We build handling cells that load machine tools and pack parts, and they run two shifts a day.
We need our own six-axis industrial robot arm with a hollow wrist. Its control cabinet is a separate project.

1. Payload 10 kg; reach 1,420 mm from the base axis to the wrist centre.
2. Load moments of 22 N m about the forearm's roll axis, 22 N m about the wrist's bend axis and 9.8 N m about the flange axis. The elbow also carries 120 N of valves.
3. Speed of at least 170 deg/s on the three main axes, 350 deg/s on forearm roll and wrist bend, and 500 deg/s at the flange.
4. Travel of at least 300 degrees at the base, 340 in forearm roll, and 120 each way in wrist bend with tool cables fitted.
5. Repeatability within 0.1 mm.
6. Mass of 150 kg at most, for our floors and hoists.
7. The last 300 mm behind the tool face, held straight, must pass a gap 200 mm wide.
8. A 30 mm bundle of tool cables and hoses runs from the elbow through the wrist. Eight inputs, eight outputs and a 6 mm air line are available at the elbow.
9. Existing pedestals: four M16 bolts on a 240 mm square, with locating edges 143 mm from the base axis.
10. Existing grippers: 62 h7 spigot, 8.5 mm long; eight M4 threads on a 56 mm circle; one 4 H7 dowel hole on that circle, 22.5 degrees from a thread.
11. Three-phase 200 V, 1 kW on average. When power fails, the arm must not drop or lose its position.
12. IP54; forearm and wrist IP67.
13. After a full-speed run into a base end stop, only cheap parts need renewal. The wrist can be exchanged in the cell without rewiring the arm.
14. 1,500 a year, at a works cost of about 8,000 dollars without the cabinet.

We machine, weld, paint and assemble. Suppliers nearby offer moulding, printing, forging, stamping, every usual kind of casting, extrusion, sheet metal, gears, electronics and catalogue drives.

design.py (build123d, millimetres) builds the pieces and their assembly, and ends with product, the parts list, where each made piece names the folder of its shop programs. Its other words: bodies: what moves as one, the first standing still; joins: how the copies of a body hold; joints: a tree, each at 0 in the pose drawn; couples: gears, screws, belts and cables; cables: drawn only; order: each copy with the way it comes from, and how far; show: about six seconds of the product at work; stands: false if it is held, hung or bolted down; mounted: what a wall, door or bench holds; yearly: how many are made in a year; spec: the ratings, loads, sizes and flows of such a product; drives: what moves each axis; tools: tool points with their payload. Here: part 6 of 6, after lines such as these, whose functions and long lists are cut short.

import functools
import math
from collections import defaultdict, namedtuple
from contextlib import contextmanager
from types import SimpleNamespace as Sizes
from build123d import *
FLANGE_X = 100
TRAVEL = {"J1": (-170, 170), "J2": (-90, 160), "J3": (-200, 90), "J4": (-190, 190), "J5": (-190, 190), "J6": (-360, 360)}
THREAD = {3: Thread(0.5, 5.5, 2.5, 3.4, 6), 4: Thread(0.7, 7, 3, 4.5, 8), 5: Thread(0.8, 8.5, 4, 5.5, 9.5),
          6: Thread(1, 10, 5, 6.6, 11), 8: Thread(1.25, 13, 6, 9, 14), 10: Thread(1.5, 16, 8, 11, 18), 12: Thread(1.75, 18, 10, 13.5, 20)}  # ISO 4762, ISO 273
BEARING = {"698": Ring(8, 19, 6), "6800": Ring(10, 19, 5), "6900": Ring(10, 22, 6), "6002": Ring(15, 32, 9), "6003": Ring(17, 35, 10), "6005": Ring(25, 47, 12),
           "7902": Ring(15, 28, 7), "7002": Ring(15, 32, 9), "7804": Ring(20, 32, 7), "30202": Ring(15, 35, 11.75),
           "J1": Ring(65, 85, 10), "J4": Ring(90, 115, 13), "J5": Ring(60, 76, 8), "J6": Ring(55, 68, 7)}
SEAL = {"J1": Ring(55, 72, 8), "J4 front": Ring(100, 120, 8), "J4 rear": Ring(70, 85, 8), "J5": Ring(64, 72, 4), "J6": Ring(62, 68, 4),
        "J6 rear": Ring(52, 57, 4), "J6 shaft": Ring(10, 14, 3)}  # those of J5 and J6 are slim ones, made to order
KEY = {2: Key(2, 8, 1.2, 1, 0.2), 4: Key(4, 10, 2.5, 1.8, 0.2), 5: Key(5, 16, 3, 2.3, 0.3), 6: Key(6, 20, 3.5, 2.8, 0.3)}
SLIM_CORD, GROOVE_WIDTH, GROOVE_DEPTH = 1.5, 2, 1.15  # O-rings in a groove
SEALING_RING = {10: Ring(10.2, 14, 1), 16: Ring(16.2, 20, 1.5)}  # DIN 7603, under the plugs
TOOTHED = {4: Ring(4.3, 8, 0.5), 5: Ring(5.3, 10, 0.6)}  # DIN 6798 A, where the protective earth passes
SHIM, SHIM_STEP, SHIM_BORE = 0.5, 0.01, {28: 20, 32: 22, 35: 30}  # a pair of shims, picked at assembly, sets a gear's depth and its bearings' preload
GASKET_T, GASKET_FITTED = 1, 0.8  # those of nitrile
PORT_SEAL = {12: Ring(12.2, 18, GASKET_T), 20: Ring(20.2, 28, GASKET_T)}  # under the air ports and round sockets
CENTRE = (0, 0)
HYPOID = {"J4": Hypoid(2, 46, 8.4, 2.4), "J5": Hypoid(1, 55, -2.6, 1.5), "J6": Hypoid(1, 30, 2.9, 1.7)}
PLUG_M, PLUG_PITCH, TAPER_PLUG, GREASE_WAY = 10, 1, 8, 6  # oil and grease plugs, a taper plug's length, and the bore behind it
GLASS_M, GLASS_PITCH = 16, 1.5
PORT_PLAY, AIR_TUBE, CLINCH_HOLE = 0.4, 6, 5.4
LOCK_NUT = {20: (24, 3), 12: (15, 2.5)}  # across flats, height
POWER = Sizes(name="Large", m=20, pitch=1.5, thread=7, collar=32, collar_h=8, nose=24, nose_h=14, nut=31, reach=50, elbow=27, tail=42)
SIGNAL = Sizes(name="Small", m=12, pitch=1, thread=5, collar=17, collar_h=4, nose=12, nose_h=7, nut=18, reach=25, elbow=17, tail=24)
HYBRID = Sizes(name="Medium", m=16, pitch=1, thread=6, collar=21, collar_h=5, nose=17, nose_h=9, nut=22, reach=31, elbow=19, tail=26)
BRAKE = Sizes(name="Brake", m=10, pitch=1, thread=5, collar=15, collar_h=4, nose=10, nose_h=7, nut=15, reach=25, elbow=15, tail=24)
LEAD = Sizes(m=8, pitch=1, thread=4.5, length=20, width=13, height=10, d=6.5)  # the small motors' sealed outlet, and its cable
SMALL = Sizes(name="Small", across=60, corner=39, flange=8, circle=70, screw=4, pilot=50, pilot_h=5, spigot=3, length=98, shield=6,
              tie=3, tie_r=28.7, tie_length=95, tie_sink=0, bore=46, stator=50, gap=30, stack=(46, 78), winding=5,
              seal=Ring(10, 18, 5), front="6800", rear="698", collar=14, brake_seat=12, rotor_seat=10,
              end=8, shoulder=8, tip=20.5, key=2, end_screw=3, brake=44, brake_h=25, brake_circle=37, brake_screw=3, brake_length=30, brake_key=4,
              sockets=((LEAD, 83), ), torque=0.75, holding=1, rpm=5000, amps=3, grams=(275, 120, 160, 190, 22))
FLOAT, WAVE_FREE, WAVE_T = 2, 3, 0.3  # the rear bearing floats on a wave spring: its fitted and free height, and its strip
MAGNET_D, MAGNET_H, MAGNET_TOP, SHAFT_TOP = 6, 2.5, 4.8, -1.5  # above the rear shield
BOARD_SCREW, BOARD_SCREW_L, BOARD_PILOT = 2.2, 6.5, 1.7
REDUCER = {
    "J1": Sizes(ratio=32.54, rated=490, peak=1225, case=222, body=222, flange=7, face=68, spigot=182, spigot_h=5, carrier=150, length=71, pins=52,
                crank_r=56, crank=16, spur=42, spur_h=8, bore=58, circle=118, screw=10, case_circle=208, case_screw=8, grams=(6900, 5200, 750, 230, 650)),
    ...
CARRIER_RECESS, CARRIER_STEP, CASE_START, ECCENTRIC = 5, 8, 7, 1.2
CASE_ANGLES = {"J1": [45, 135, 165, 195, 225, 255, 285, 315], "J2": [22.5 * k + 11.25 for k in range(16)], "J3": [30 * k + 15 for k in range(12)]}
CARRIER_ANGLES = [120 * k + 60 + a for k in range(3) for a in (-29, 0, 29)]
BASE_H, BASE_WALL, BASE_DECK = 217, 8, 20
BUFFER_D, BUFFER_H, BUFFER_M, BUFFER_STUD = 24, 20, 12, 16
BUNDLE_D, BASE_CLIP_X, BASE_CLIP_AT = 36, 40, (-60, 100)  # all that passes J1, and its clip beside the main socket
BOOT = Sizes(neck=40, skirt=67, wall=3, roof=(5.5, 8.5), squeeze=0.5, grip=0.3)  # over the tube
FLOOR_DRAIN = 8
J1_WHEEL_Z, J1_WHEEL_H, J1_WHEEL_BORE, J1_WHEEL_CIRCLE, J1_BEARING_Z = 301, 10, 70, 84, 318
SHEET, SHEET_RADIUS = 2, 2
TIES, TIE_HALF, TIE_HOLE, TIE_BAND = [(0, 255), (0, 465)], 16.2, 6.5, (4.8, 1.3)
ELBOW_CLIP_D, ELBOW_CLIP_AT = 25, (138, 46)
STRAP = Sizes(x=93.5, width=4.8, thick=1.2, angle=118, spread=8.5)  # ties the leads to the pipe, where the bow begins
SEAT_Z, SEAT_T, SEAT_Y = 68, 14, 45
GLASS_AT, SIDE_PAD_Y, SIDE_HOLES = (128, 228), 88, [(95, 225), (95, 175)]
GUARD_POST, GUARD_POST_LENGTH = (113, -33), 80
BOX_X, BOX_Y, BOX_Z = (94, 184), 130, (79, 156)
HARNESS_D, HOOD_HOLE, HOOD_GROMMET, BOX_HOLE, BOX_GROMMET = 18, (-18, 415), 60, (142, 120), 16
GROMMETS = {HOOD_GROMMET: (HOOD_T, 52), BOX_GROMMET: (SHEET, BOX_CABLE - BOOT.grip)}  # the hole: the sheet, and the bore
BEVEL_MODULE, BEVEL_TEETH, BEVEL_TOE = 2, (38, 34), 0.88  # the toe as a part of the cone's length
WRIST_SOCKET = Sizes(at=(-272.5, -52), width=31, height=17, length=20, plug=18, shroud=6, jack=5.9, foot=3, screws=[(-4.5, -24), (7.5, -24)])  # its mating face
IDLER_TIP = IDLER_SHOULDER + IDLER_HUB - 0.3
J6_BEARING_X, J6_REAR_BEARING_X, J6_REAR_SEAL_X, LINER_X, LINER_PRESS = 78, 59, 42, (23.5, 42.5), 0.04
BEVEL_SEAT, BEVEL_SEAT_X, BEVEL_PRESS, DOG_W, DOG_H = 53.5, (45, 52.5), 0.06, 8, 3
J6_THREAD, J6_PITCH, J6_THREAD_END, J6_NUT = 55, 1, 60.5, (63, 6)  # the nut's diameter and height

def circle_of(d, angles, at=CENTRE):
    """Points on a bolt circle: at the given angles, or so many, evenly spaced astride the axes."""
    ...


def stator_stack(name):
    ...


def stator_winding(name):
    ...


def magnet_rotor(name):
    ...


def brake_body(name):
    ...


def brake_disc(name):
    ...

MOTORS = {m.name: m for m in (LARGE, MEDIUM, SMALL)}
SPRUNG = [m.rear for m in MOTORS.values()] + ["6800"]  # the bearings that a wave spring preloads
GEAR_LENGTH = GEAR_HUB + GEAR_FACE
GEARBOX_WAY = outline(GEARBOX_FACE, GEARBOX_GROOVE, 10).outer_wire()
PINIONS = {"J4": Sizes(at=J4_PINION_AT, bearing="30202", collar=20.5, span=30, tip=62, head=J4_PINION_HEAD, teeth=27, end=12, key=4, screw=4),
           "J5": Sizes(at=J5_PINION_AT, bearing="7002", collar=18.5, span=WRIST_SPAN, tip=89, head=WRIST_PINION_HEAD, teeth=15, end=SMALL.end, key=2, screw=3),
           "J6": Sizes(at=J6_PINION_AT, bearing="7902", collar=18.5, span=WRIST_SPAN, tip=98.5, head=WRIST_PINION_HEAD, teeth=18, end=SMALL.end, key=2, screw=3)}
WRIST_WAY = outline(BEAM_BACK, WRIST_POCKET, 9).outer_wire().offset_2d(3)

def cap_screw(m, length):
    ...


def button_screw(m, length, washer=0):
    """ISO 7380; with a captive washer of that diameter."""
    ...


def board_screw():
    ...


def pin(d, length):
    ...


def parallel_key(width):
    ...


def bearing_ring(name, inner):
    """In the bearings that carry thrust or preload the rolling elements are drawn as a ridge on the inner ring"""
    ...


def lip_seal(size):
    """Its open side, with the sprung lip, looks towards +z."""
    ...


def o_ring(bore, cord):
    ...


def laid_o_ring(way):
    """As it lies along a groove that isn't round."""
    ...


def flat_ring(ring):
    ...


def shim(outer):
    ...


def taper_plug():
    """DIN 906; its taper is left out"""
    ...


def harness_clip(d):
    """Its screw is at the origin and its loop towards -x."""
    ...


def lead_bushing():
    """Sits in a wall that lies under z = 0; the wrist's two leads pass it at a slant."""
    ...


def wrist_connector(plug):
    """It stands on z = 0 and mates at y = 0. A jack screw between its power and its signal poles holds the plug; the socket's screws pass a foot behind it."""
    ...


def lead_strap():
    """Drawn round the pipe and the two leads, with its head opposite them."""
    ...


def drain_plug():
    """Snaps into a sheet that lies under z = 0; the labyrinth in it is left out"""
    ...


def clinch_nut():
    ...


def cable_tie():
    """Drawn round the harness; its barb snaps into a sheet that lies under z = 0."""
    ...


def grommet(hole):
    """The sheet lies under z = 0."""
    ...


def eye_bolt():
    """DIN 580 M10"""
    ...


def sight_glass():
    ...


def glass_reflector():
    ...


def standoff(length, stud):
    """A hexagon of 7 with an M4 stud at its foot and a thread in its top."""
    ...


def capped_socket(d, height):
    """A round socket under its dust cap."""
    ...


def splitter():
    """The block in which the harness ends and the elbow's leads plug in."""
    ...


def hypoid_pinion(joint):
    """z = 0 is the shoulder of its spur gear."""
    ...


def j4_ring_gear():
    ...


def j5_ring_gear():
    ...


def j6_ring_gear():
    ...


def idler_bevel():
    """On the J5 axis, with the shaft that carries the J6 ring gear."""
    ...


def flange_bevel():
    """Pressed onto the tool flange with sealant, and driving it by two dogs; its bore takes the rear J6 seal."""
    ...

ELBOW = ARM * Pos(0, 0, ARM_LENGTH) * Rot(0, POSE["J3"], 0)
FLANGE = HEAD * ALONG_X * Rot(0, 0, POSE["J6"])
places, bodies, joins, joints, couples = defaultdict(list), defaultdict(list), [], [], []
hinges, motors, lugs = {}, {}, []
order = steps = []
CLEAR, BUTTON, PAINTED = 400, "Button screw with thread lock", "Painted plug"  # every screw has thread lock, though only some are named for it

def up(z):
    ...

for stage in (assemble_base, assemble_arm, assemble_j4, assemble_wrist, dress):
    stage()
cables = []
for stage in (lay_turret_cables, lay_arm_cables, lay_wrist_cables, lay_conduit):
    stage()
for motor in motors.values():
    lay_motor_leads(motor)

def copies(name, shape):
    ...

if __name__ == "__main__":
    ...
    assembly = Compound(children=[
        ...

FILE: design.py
        *copies("Medium stator winding", stator_winding("Medium")),  # Medium stator winding
        *copies("Bearing 6900 outer ring", bearing_ring("6900", inner=False)),  # Bearing 6900 outer ring
        *copies("Bearing 6900 inner ring", bearing_ring("6900", inner=True)),  # Bearing 6900 inner ring
        *copies("Bearing J4 outer ring", bearing_ring("J4", inner=False)),  # Bearing J4 outer ring
        *copies("Bearing J4 inner ring", bearing_ring("J4", inner=True)),  # Bearing J4 inner ring
        *copies("J4 front seal", lip_seal(SEAL["J4 front"])),  # J4 front seal
        *copies("Shim ring 35", shim(35)),  # Shim ring 35
        *copies("Bearing 30202 outer ring", bearing_ring("30202", inner=False)),  # Bearing 30202 outer ring
        *copies("Bearing 30202 inner ring", bearing_ring("30202", inner=True)),  # Bearing 30202 inner ring
        *copies("Shim ring 32", shim(32)),  # Shim ring 32
        *copies("J4 hypoid pinion", hypoid_pinion("J4")),  # J4 hypoid pinion
        *copies("Bearing 7002 outer ring", bearing_ring("7002", inner=False)),  # Bearing 7002 outer ring
        *copies("Bearing 7002 inner ring", bearing_ring("7002", inner=True)),  # Bearing 7002 inner ring
        *copies("J4 hypoid ring gear", j4_ring_gear()),  # J4 hypoid ring gear
        *copies("J4 rear seal", lip_seal(SEAL["J4 rear"])),  # J4 rear seal
        *copies("Bearing 6800 outer ring", bearing_ring("6800", inner=False)),  # Bearing 6800 outer ring
        *copies("Bearing 6800 inner ring", bearing_ring("6800", inner=True)),  # Bearing 6800 inner ring
        *copies("Small motor seal", lip_seal(SMALL.seal)),  # Small motor seal
        *copies("Small brake body", brake_body("Small")),  # Small brake body
        *copies("Small brake disc", brake_disc("Small")),  # Small brake disc
        *copies("Small rotor", magnet_rotor("Small")),  # Small rotor
        *copies("Small stator stack", stator_stack("Small")),  # Small stator stack
        *copies("Small stator winding", stator_winding("Small")),  # Small stator winding
        *copies("Bearing 698 outer ring", bearing_ring("698", inner=False)),  # Bearing 698 outer ring
        *copies("Bearing 698 inner ring", bearing_ring("698", inner=True)),  # Bearing 698 inner ring
        *copies("Sight glass", sight_glass()),  # Sight glass
        *copies("Sight glass reflector", glass_reflector()),  # Sight glass reflector
        *copies("Bearing J5 outer ring", bearing_ring("J5", inner=False)),  # Bearing J5 outer ring
        *copies("Bearing J5 inner ring", bearing_ring("J5", inner=True)),  # Bearing J5 inner ring
        *copies("J5 seal", lip_seal(SEAL["J5"])),  # J5 seal
        *copies("J5 hypoid ring gear", j5_ring_gear()),  # J5 hypoid ring gear
        *copies("Bearing 7804 outer ring", bearing_ring("7804", inner=False)),  # Bearing 7804 outer ring
        *copies("Bearing 7804 inner ring", bearing_ring("7804", inner=True)),  # Bearing 7804 inner ring
        *copies("J6 idler bevel gear", idler_bevel()),  # J6 idler bevel gear
        *copies("J6 hypoid ring gear", j6_ring_gear()),  # J6 hypoid ring gear
        *copies("Shim ring 28", shim(28)),  # Shim ring 28
        *copies("Bearing 7902 outer ring", bearing_ring("7902", inner=False)),  # Bearing 7902 outer ring
        *copies("Bearing 7902 inner ring", bearing_ring("7902", inner=True)),  # Bearing 7902 inner ring
        *copies("J5 hypoid pinion", hypoid_pinion("J5")),  # J5 hypoid pinion
        *copies("J6 hypoid pinion", hypoid_pinion("J6")),  # J6 hypoid pinion
        *copies("J6 shaft seal", lip_seal(SEAL["J6 shaft"])),  # J6 shaft seal
        *copies("Bearing J6 outer ring", bearing_ring("J6", inner=False)),  # Bearing J6 outer ring
        *copies("Bearing J6 inner ring", bearing_ring("J6", inner=True)),  # Bearing J6 inner ring
        *copies("J6 seal", lip_seal(SEAL["J6"])),  # J6 seal
        *copies("J6 rear seal", lip_seal(SEAL["J6 rear"])),  # J6 rear seal
        *copies("Wrist socket", wrist_connector(plug=False)),  # Wrist socket
        *copies("Wrist plug", wrist_connector(plug=True)),  # Wrist plug
        *copies("Lead bushing", lead_bushing()),  # Lead bushing
        *copies("J6 flange bevel gear", flange_bevel()),  # J6 flange bevel gear
        *copies("Harness splitter", splitter()),  # Harness splitter
        *copies("Guard standoff", standoff(GUARD_POST_LENGTH, 6)),  # Guard standoff
        *copies("White capped socket", capped_socket(34, 16)),  # White capped socket
        *copies("Clinch nut M4", clinch_nut()),  # Clinch nut M4
        *copies("Grommet 16", grommet(BOX_GROMMET)),  # Grommet 16
        *copies("Drain plug", drain_plug()),  # Drain plug
        *copies("Lead strap", lead_strap()),  # Lead strap
        *copies("Box standoff", standoff(BOX_Y - SIDE_PAD_Y - 2 * SHEET, 5)),  # Box standoff
        *copies("Cable tie", cable_tie()),  # Cable tie
        *copies("Harness clip 40", harness_clip(BOOT.neck)),  # Harness clip 40
        *copies("Harness clip 36", harness_clip(BUNDLE_D)),  # Harness clip 36
        *copies("Harness clip 25", harness_clip(ELBOW_CLIP_D)),  # Harness clip 25
        *copies("Taper plug M10", taper_plug()),  # Taper plug M10
        *copies("Toothed washer M4", flat_ring(TOOTHED[4])),  # Toothed washer M4
        *copies("Toothed washer M5", flat_ring(TOOTHED[5])),  # Toothed washer M5
        *copies("Eye bolt", eye_bolt()),  # Eye bolt
        *copies("Board screw", board_screw()),  # Board screw
        *copies("Bright screw M3x6", button_screw(3, 6)),  # Bright screw M3x6
        *copies("Button screw with thread lock M3x8", button_screw(3, 8)),  # Button screw with thread lock M3x8
        *copies("Button screw with thread lock M3x14", button_screw(3, 14)),  # Button screw with thread lock M3x14
        *copies("Button screw with thread lock M4x6", button_screw(4, 6)),  # Button screw with thread lock M4x6
        *copies("Button screw with thread lock M4x8", button_screw(4, 8)),  # Button screw with thread lock M4x8
        *copies("Button screw with thread lock M4x10", button_screw(4, 10)),  # Button screw with thread lock M4x10
        *copies("Button screw with thread lock M5x14", button_screw(5, 14)),  # Button screw with thread lock M5x14
        *copies("Button screw with thread lock M6x10", button_screw(6, 10)),  # Button screw with thread lock M6x10
        *copies("Dowel 4x12", pin(4, 12)),  # Dowel 4x12
        *copies("Dowel 4x24", pin(4, 24)),  # Dowel 4x24
        *copies("Dowel 12x24", pin(12, 24)),  # Dowel 12x24
        *copies("Earth screw M3x6", button_screw(3, 6)),  # Earth screw M3x6
        *copies("Earth screw M4x6", button_screw(4, 6)),  # Earth screw M4x6
        *copies("Earth screw M4x10", button_screw(4, 10)),  # Earth screw M4x10
        *copies("Gear screw M3x8", button_screw(3, 8, 10)),  # Gear screw M3x8
        *copies("Gear screw M4x8", button_screw(4, 8, 16)),  # Gear screw M4x8
        *copies("Gear screw M5x10", button_screw(5, 10, 20)),  # Gear screw M5x10
        *copies("Gear screw M6x25", button_screw(6, 25, 26)),  # Gear screw M6x25
        *copies("Gearbox O-ring", laid_o_ring(GEARBOX_WAY)),  # Gearbox O-ring
        *copies("Key 2", parallel_key(2)),  # Key 2
        *copies("Key 4", parallel_key(4)),  # Key 4
        *copies("Key 5", parallel_key(5)),  # Key 5
        *copies("Key 6", parallel_key(6)),  # Key 6
        *copies("O-ring 8x1.5", o_ring(8, 1.5)),  # O-ring 8x1.5
        *copies("O-ring 50x2", o_ring(50, 2)),  # O-ring 50x2
        *copies("O-ring 55x2", o_ring(55, 2)),  # O-ring 55x2
        *copies("O-ring 71x1", o_ring(71, 1)),  # O-ring 71x1
        *copies("O-ring 78x2", o_ring(78, 2)),  # O-ring 78x2
        *copies("O-ring 80x2", o_ring(80, 2)),  # O-ring 80x2
        *copies("O-ring 85x1.5", o_ring(85, 1.5)),  # O-ring 85x1.5
        *copies("O-ring 92x1.5", o_ring(92, 1.5)),  # O-ring 92x1.5
        *copies("O-ring 104x2", o_ring(104, 2)),  # O-ring 104x2
        *copies("O-ring 110x2", o_ring(110, 2)),  # O-ring 110x2
        *copies("O-ring 134x2", o_ring(134, 2)),  # O-ring 134x2
        *copies("O-ring 142x2", o_ring(142, 2)),  # O-ring 142x2
        *copies("O-ring 146x2", o_ring(146, 2)),  # O-ring 146x2
        *copies("O-ring 182x2", o_ring(182, 2)),  # O-ring 182x2
        *copies("Screw M3x8", cap_screw(3, 8)),  # Screw M3x8
        *copies("Screw M3x14", cap_screw(3, 14)),  # Screw M3x14
        *copies("Screw M3x25", cap_screw(3, 25)),  # Screw M3x25
        *copies("Screw M4x8", cap_screw(4, 8)),  # Screw M4x8
        *copies("Screw M4x10", cap_screw(4, 10)),  # Screw M4x10
        *copies("Screw M4x12", cap_screw(4, 12)),  # Screw M4x12
        *copies("Screw M4x14", cap_screw(4, 14)),  # Screw M4x14
        *copies("Screw M4x16", cap_screw(4, 16)),  # Screw M4x16
        *copies("Screw M4x18", cap_screw(4, 18)),  # Screw M4x18
        *copies("Screw M4x30", cap_screw(4, 30)),  # Screw M4x30
        *copies("Screw M5x10", cap_screw(5, 10)),  # Screw M5x10
        *copies("Screw M5x12", cap_screw(5, 12)),  # Screw M5x12
        *copies("Screw M5x16", cap_screw(5, 16)),  # Screw M5x16
        *copies("Screw M5x20", cap_screw(5, 20)),  # Screw M5x20
        *copies("Screw M5x25", cap_screw(5, 25)),  # Screw M5x25
        *copies("Screw M5x35", cap_screw(5, 35)),  # Screw M5x35
        *copies("Screw M5x65", cap_screw(5, 65)),  # Screw M5x65
        *copies("Screw M5x80", cap_screw(5, 80)),  # Screw M5x80
        *copies("Screw M6x30", cap_screw(6, 30)),  # Screw M6x30
        *copies("Screw M6x70", cap_screw(6, 70)),  # Screw M6x70
        *copies("Screw M8x25", cap_screw(8, 25)),  # Screw M8x25
        *copies("Screw M8x35", cap_screw(8, 35)),  # Screw M8x35
        *copies("Screw M10x30", cap_screw(10, 30)),  # Screw M10x30
        *copies("Screw M10x35", cap_screw(10, 35)),  # Screw M10x35
        *copies("Screw with thread lock M3x30", cap_screw(3, 30)),  # Screw with thread lock M3x30
        *copies("Screw with thread lock M4x35", cap_screw(4, 35)),  # Screw with thread lock M4x35
        *copies("Screw with thread lock M5x50", cap_screw(5, 50)),  # Screw with thread lock M5x50
        *copies("Tie screw M3x95", cap_screw(3, 95)),  # Tie screw M3x95
        *copies("Tie screw M4x115", cap_screw(4, 115)),  # Tie screw M4x115
        *copies("Tie screw M4x150", cap_screw(4, 150)),  # Tie screw M4x150
        *copies("Tie screw M5x145", cap_screw(5, 145)),  # Tie screw M5x145
        *copies("Wrist O-ring", laid_o_ring(WRIST_WAY)),  # Wrist O-ring
    ])

# ================================================================ what each piece is
YELLOW, GREY, BLACK, RED = "#f2cd00 paint", "#45443f paint", "#141414 paint", "#c8161d paint"
CAST, IRON, BAR = "aluminium A356", "cast iron", "aluminium 6061-T6"  # the A356 castings are aged to T6 and sealed against oil
GEAR_STEEL, TOUGH_STEEL, STEEL, SHEET_STEEL = "case-hardening steel 16MnCr5", "alloy steel 42CrMo4", "steel C45", "steel DC01"
MADE = {
    "Base": (IRON, GREY), "Turret": (IRON, YELLOW), "Rear cover": (CAST, "#3a2a26 paint"),
    **dict.fromkeys(("Lower arm", "Elbow", "Forearm", "Wrist beam", "Wrist head"), (CAST, YELLOW)),
    **dict.fromkeys(("J4 motor plate", "Wrist plate"), (BAR, YELLOW)),
    **dict.fromkeys(("J6 gear case", "J6 motor plate"), (BAR, "aluminium")),
    **dict.fromkeys(("Turret hood", "Arm cover", "Motor guard", "Junction bracket", "Junction box", "Box socket wall", "Box end wall", "Motor hatch", "Conduit guard"), (SHEET_STEEL, YELLOW)),
    "Motor bridge": ("aluminium 6063-T6", "aluminium"), "Magnet holder": ("brass C360", "brass"), "Clip bracket": (SHEET_STEEL, YELLOW),
    **dict.fromkeys(("J4 shim", "J4 depth shim", "J5 depth shim"), ("spring steel", "ground steel")), "J6 depth shim": ("spring steel", "blackened steel"),
    **dict.fromkeys(("Large brake housing", "Large rear housing"), ("aluminium 6063-T6", BLACK)),
    "Cable boot": ("rubber NBR", "black rubber"), "Conduit pipe": ("mild steel S235", "blackened steel"),
    **dict.fromkeys(("Panel gasket", "Floor gasket", "Hatch gasket", "Box gasket"), ("foam", "black rubber")),  # closed-cell EPDM
    "Beam cover": ("aluminium 5052-H32", YELLOW), **dict.fromkeys(("Connector plate", "Floor cover"), (SHEET_STEEL, GREY)),
    "Tie bracket": ("stainless steel 304", "stainless steel"), **dict.fromkeys(("Conduit clamp", "Lead clamp"), (SHEET_STEEL, "blackened steel")),
    **dict.fromkeys(("Cable tube", "J4 spindle", "J5 clamp ring", "J6 drive shaft", "J6 lock nut", "Head liner"), (STEEL, "steel")),
    "J1 stop block": ("structural steel S355", YELLOW), "J5 hub": (STEEL, YELLOW),
    **dict.fromkeys(("Nose ring", "Tool flange", "J1 stop pin"), (TOUGH_STEEL, "blackened steel")),
    **dict.fromkeys(("J1 centre gear", "J1 pinion", "Motor pinion", "Wrist gear", "J4 gear", "J6 gear", "J6 motor pinion", "J6 shaft gear"), (GEAR_STEEL, "steel")),
    **dict.fromkeys(("Encoder cap", "Small encoder cap"), ("PBT-GF30", "#c8161d plastic")),
    **dict.fromkeys(("Large keeper", "Wrist keeper"), ("structural steel S355", "steel")),
    "Beam gasket": ("rubber NBR", "black rubber"), "Encoder board": ("FR4", "green"),
}
for m in MOTORS.values():
    MADE |= {f"{m.name} motor flange": (CAST, BLACK), f"{m.name} motor housing": ("aluminium 6063-T6", BLACK),
             f"{m.name} motor shield": (CAST, BLACK if m is SMALL else RED), f"{m.name} motor shaft": (STEEL, "steel")}
pieces = {name: {"folder": name.lower().replace(" ", "_"), "material": material, "finish": finish} for name, (material, finish) in MADE.items()}


def buy(name, what, finish=None, material=None, grams=None, threads=()):
    entry = {"bought": what, "finish": finish, "material": material, "grams": grams, "threads": list(threads)}
    pieces[name] = {word: value for word, value in entry.items() if value}


def stud(m, length, pitch=None, z=0):
    return {"male": True, "d": m, "pitch": pitch or THREAD[m].pitch, "from": [0, 0, z], "to": [0, 0, z - length]}


def nuts(points, m, z0, z1, pitch=None):
    return [{"male": False, "d": m, "pitch": pitch or THREAD[m].pitch, "from": [*at, z0], "to": [*at, z1]} for at in points]


pieces["Tool flange"]["threads"] = [stud(J6_THREAD, J6_THREAD_END - BEVEL_SEAT_X[1], J6_PITCH, J6_THREAD_END)]
pieces["J6 lock nut"]["threads"] = nuts([CENTRE], J6_THREAD, J6_REAR_BEARING_X - J6_NUT[1], J6_REAR_BEARING_X, J6_PITCH)
for name in places:
    kind, _, size = name.rpartition(" ")
    if kind == "Tie screw":
        buy(name, f"motor tie bolt {size}, hexagon socket, 10.9", "blackened steel", "steel", threads=[stud(*map(int, size[1:].split("x")))])
    elif kind in ("Screw", "Screw with thread lock", BUTTON):
        buy(name, f"{'ISO7380' if kind == BUTTON else 'ISO4762'} {size}", "blackened steel")
    elif kind == "Earth screw":
        buy(name, f"ISO7380 {size}", "zinc steel")
    elif kind == "Dowel":
        buy(name, f"ISO2338 {size}")
    elif kind == "Harness clip":
        buy(name, f"P-clip DIN 3016 for {size} mm, steel band lined with rubber", "black rubber", "steel, rubber lining", int(size) // 2 + 4)
    elif kind == "Gear screw":
        buy(name, f"button head screw {size} with captive washer, thread lock", "blackened steel", "steel", threads=[stud(*map(int, size[1:].split("x")))])
    elif kind == "O-ring":
        buy(name, f"ORING {size}", "black rubber", "rubber NBR")
    elif kind == "Grommet":
        buy(name, f"cable grommet for a hole of {size} in {GROMMETS[int(size)][0]} mm sheet", "black rubber", "rubber EPDM")
    elif kind == "Toothed washer":
        buy(name, f"serrated lock washer DIN 6798 A {size}", "zinc steel", "spring steel")
    elif kind == "Sealing ring":
        buy(name, f"flat sealing ring DIN 7603 {size} x {SEALING_RING[int(size)].outer} x {SEALING_RING[int(size)].width}, copper, for M{size}", "copper", "copper, annealed")
    elif kind == "Port seal":
        buy(name, f"flat sealing washer {' x '.join(map(str, PORT_SEAL[int(size)]))}, nbr, for M{size}", "black rubber", "rubber NBR")
    elif kind == "Shim ring":
        buy(name, f"precision shim ring {SHIM_BORE[int(size)]} x {size} x {SHIM}, steel, graded in steps of {SHIM_STEP}", "steel", "steel")
    elif kind == "Key":
        buy(name, f"parallel key DIN6885 A {size} x {size} x {KEY[int(size)].length}, steel C45", "steel", "steel C45")
for name, ring in BEARING.items():
    sizes = " x ".join(map(str, ring))
    what = {"J1": f"ball bearing 6813, {sizes}", "J4": f"thin section bearing {sizes}, angular, 20 kN", "J5": f"crossed roller bearing {sizes}, 8.7 kN", "J6": f"thin section bearing {sizes}, angular, 4 kN",
            "30202": f"tapered roller bearing 30202, {sizes}"}
    what = what.get(name, f"angular contact ball bearing {name}, {sizes}" if name[0] == "7" else f"deep groove ball bearing {name} 2Z C3, {sizes}" if name in SPRUNG else f"BEARING {name}")
    for part in ("outer", "inner"):
        buy(f"Bearing {name} {part} ring", what, "ground steel", "bearing steel")
for name, size in {"J1 tube seal": SEAL["J1"], **{f"{n} seal": SEAL[n] for n in list(SEAL)[1:]}, **{f"{m.name} motor seal": m.seal for m in MOTORS.values()}}.items():
    buy(name, f"rotary shaft seal {' x '.join(map(str, size))}, type A, nbr", "black rubber", "rubber NBR")
for m in MOTORS.values():
    motor = f"frameless servo motor {m.stator} x {m.stack[1] - m.stack[0]}, 200 V, {m.torque} N m, {m.rpm} rpm, {m.amps} A"
    brake = f"spring-applied holding brake {m.holding} N m, 24 V, bore {m.brake_seat}, {m.brake} x {m.brake_h}"
    for (name, what, finish, material), grams in zip((("stator stack", motor, "steel", "laminated silicon steel"), ("stator winding", motor, "copper", "copper, potted"),
                                                      ("rotor", motor, "nickel", "steel with neodymium magnets"), ("brake body", brake, "zinc steel", "mild steel S235"),
                                                      ("brake disc", brake, "black linings", "steel hub, disc with linings")), m.grams):
        buy(f"{m.name} {name}", what, finish, material, grams)
    outer = BEARING[m.rear].outer
    buy(f"{m.name} wave spring", f"wave spring washer for a ball bearing of {outer}, free height {WAVE_FREE}, {2 * outer} N at {FLOAT}", "blackened steel", "spring steel")
for joint, u in REDUCER.items():
    what = f"{'hollow ' * (joint == 'J1')}cycloidal reducer {u.case}, ratio {u.ratio}, {u.rated} N m rated, {u.peak} N m peak, with angular contact main bearings"
    seat = J1_WHEEL_Z - (BASE_H - CARRIER_RECESS)
    threads = {"carrier": nuts(circle_of(u.circle, CARRIER_ANGLES), u.screw, 0, 19)}
    if joint == "J1":
        threads |= {"case": nuts(circle_of(u.case_circle, CASE_ANGLES[joint]), u.case_screw, u.face, u.face - 18), "input gear": nuts(circle_of(J1_WHEEL_CIRCLE, 6), 5, seat, seat - 7.5)}
    for part, grams in zip(("case", "carrier", "disc", "crankshaft", "input gear", "main bearing"), (*u.grams, u.grams[2] // 2)):
        buy(f"{joint} reducer {part}", what, BLACK if part == "case" else "ground steel", "hardened steel", grams, threads.get(part, ()))
    buy(f"{joint} reducer seal", what, "black rubber", "rubber NBR")
# The hypoid and bevel pairs come matched from a gear maker, and run open in their castings
for joint, h in HYPOID.items():
    what, end, screw = f"hypoid gear pair, hardened and lapped, {h.starts} and {h.teeth} teeth", 0.5 - GEAR_LENGTH, PINIONS[joint].screw
    buy(f"{joint} hypoid ring gear", what, "ground steel", "hardened steel")
    buy(f"{joint} hypoid pinion", what, "ground steel", "hardened steel", threads=nuts([CENTRE], screw, end, end + 3 * screw))
what = f"bevel gear pair, hardened and lapped, module {BEVEL_MODULE}, {BEVEL_TEETH[0]} and {BEVEL_TEETH[1]} teeth"
buy("J6 idler bevel gear", what, "ground steel", "hardened steel", threads=nuts([CENTRE], 5, IDLER_TIP, IDLER_TIP - 15))
buy("J6 flange bevel gear", what, "ground steel", "hardened steel")
for s, what, grams in ((POWER, "round motor connector, keyed, 4 poles, 250 V 40 A", 70), (HYBRID, "round motor connector M17, keyed, 6 poles, 250 V 16 A", 30),
                       (BRAKE, "round connector M10, keyed, 2 poles, 60 V 4 A", 12), (SIGNAL, "round signal connector M12, A-coded, 6 poles, 30 V 2 A", 15)):
    name, top = f"{s.name} motor", s.collar_h + s.nose_h
    buy(f"{name} socket", f"{what}, socket", "black plastic", "zinc", grams, [stud(s.m, s.thread, s.pitch), stud(s.nose, s.nose_h, 1, top)])
    buy(f"{name} plug", f"{what}, angled plug", "black plastic", "PA6", grams, nuts([CENTRE], s.nose, s.collar_h + 1, top, 1))
buy("Lead outlet", f"angled cable outlet M8, potted, for a cable of {LEAD.d}, IP67", "black plastic", "PA6", 8, [stud(LEAD.m, LEAD.thread, LEAD.pitch)])
# The power poles take both motors' phases, earths and brakes, and the signal poles their encoders' six cores each
what = "rectangular hybrid connector, keyed, with a jack screw, 12 power poles at 4.2 pitch, 250 V 10 A, and 12 signal poles at 2 pitch, 30 V 2 A"
jack = [[WRIST_SOCKET.jack, y, WRIST_SOCKET.height / 2] for y in (0, -9)]
buy("Wrist socket", f"{what}, socket", "black plastic", "PA6", 14, [{"male": False, "d": 3, "pitch": THREAD[3].pitch, "from": jack[0], "to": jack[1]}])
buy("Wrist plug", f"{what}, plug", "black plastic", "PA6", 14)
buy("Lead bushing", f"oval sealing grommet, moulded onto two cables of {LEAD.d}", "black rubber", "rubber NBR")
buy("Earth tag", "ring terminal M3, 1.5 mm2, for the protective earth", "tin", "copper, tinned")
buy("Drain plug", f"snap-in labyrinth drain plug for a hole of {FLOOR_DRAIN} in {SHEET} mm sheet, IP54", "black rubber", "rubber EPDM")
buy("Taper plug M10", "taper screw plug DIN906 M10x1, steel, hexagon socket 5", "blackened steel", "steel", threads=[stud(PLUG_M, TAPER_PLUG, PLUG_PITCH)])
buy("Main socket", "heavy-duty rectangular connector, size 24B, 72 poles, 250 V, 40 A and 16 A contacts", "dark grey paint", "aluminium", 420)
buy("User socket", "heavy-duty rectangular connector, size 6B, 24 poles, 250 V 10 A", "dark grey paint", "aluminium", 220)
for name, what in (("Main socket", "bulkhead housing of size 24B"), ("User socket", "bulkhead housing of size 6B"), ("Battery box", "panel box of 56 square")):
    buy(f"{name} gasket", f"flange gasket, nbr, {GASKET_T} thick, for a {what}", "black rubber", "rubber NBR")
buy("Red capped socket", "round panel socket M20 with dust cap, 12 poles", "#b5292c plastic", "PA6", 35, [stud(POWER.m, 10, POWER.pitch)])
buy("White capped socket", "round panel socket M20 with dust cap, 24 poles", "#eadfcf plastic", "PA6", 35, [stud(POWER.m, 10, POWER.pitch)])
buy("Air port", f"bulkhead push-in fitting M12, for {AIR_TUBE} mm tube", "nickel", "brass", threads=[stud(SIGNAL.m, 12, SIGNAL.pitch)])
buy("Blanking plug", f"blanking plug for a {AIR_TUBE} mm push-in fitting", "black plastic", "PA6")
for s in (POWER, SIGNAL):
    across, height = LOCK_NUT[s.m]
    buy(f"Lock nut M{s.m}", f"hex lock nut M{s.m}x{s.pitch}, {across} across flats, {height} high", "nickel", "brass", threads=nuts([CENTRE], s.m, 0, height, s.pitch))
buy("Clinch nut M4", "CLINCH M4", "zinc steel")
buy("Cable tie", f"push-mount harness strap {TIE_BAND[0]} wide, for a hole of {TIE_HOLE}, 220 N", "black plastic", "PA6", 1.5)
buy("Lead strap", f"cable tie {STRAP.width} wide, heat stabilised, 220 N", "black plastic", "PA6", 1.5)
pieces["Cable tie"]["flexible"] = pieces["Lead strap"]["flexible"] = True
buy("Fuse holder", "fuse holder with a fuse 5 x 20, T 0.5 A, 250 V", "black plastic", "PA6", 6)
buy("Earth lug", "tubular cable lug M4, 4 mm2, for the protective earth", "tin", "copper, tinned")
for name in ("Battery box", "Battery box lid"):
    buy(name, "panel battery box for four C cells, 6 V", "black plastic", "ABS", threads=nuts([CENTRE], 4, 3, -9) if name == "Battery box" else ())
buy("Cell", "alkaline cell C, LR14, 1.5 V", "copper", "steel", 66)
buy("Harness splitter", "moulded distribution connector, terminal block with keyed plugs, 250 V 16 A", "black plastic", "PA6", 90)
buy("Stop buffer", f"stop buffer {BUFFER_D} x {BUFFER_H}, steel core in a rubber jacket, M{BUFFER_M} stud 10.9", "black rubber", "steel", 62, [stud(BUFFER_M, BUFFER_STUD)])
buy("Eye bolt", "eye bolt DIN580 M10", "zinc steel", "steel", threads=[stud(10, 17)])
for name, finish in (("Grease plug M10", "blackened steel"), (f"{PAINTED} M10", YELLOW)):
    buy(name, "screw plug DIN908 M10x1, steel, hexagon socket 5", finish, "steel", threads=[stud(PLUG_M, 6.5, PLUG_PITCH, -1.5)])
buy("Grease plug M16", "screw plug DIN908 M16x1.5, steel, hexagon socket 8", "blackened steel", "steel", threads=[stud(GLASS_M, 9.75, GLASS_PITCH, -2.25)])
buy("Sight glass", "oil sight glass M16x1.5 with gasket", "black plastic", "PA6", threads=[stud(GLASS_M, 8, GLASS_PITCH)])
buy("Sight glass reflector", "oil sight glass M16x1.5 with gasket", "white plastic", "aluminium")
for name, length, foot in (("Guard standoff", GUARD_POST_LENGTH, 6), ("Box standoff", BOX_Y - SIDE_PAD_Y - 2 * SHEET, 5)):
    buy(name, f"hexagon standoff M4 x {length}, male and female, steel", "zinc steel", "steel", threads=[stud(4, foot), *nuts([CENTRE], 4, length, max(length - 12, 4))])
for name, way in (("Gearbox O-ring", GEARBOX_WAY), ("Wrist O-ring", WRIST_WAY)):
    buy(name, f"O-ring of {round(way.length / math.pi - SLIM_CORD)} bore, cord {SLIM_CORD}, laid in its groove", "black rubber", "rubber NBR")
buy("Bright screw M3x6", "ISO7380 M3x6", "zinc steel")
buy("Board screw", f"TAPPING {BOARD_SCREW}x{BOARD_SCREW_L}")
buy("Encoder magnet", f"disc magnet {MAGNET_D} x {MAGNET_H}, neodymium N35H, magnetised across its diameter", "nickel", "neodymium", 0.5)

# Rated and peak torque, and speed, at the joints: the motor's torque through its gearing less the losses, or what the gearing bears where that is less.
# J5 also bears the reaction of J6 through the bevel pair: 22 + 9.8 x 38 / 34 = 33 N m. The J6 motor turns with J5, so the two share its speed.
RATINGS = {"J1": (490, 1225, 210), "J2": (600, 1500, 190), "J3": (200, 600, 210), "J4": (32, 80, 400), "J5": (35, 70, 400), "J6": (10.2, 20, 600)}

product = {
    "name": "Six-axis industrial robot arm with a hollow wrist",
    "yearly": 1500,
    "pieces": pieces,
    "bodies": dict(bodies),
    "joins": joins,
    "joints": sorted(joints, key=lambda joint: (joint["name"] not in TRAVEL, joint["name"])),
    "couples": couples,
    "drives": [{"joint": joint, "by": motors[joint].by, "rated": rated, "peak": peak, "speed": speed, "brake": True, **({"with": "J5"} if joint == "J6" else {})}
               for joint, (rated, peak, speed) in RATINGS.items()],
    "tools": [{"on": "Tool flange-1", "at": list((FLANGE * up(FLANGE_X)).position), "payload_kg": 10}],
    "cables": cables,
    "order": order,
    "show": [{"move": {"J1": -60, "J2": 70, "J3": -50, "J5": -20}, "seconds": 1.5},
             {"move": {"J2": 95, "J3": -55, "J5": -40, "J6": 90}, "seconds": 0.8},
             {"move": {"J2": 60, "J3": -60, "J5": -15}, "seconds": 0.8},
             {"move": {"J1": 115, "J4": 90, "J5": -30, "J6": -180}, "seconds": 1.6},
             {"move": {"J2": 85, "J3": -50, "J4": 0, "J5": -35, "J6": 0}, "seconds": 1},
             {"move": dict.fromkeys(TRAVEL, 0), "seconds": 1.5}],
    "stands": False,
    "mounted": ["Base-1"],
    "spec": {"grams": 130000, "volts": 200, "watts": 1000, "ip": 54,  # forearm and wrist are rated IP67, the rest IP54
             "loads": [{"on": "Elbow-1", "newtons": 120, "way": [0, 0, -1], "at": list((ELBOW * Pos(0, 0, SEAT_Z)).position)},
                       *({"joint": joint, "newton_metres": moment} for joint, moment in (("J4", 22), ("J5", 22), ("J6", 9.8)))]},
}
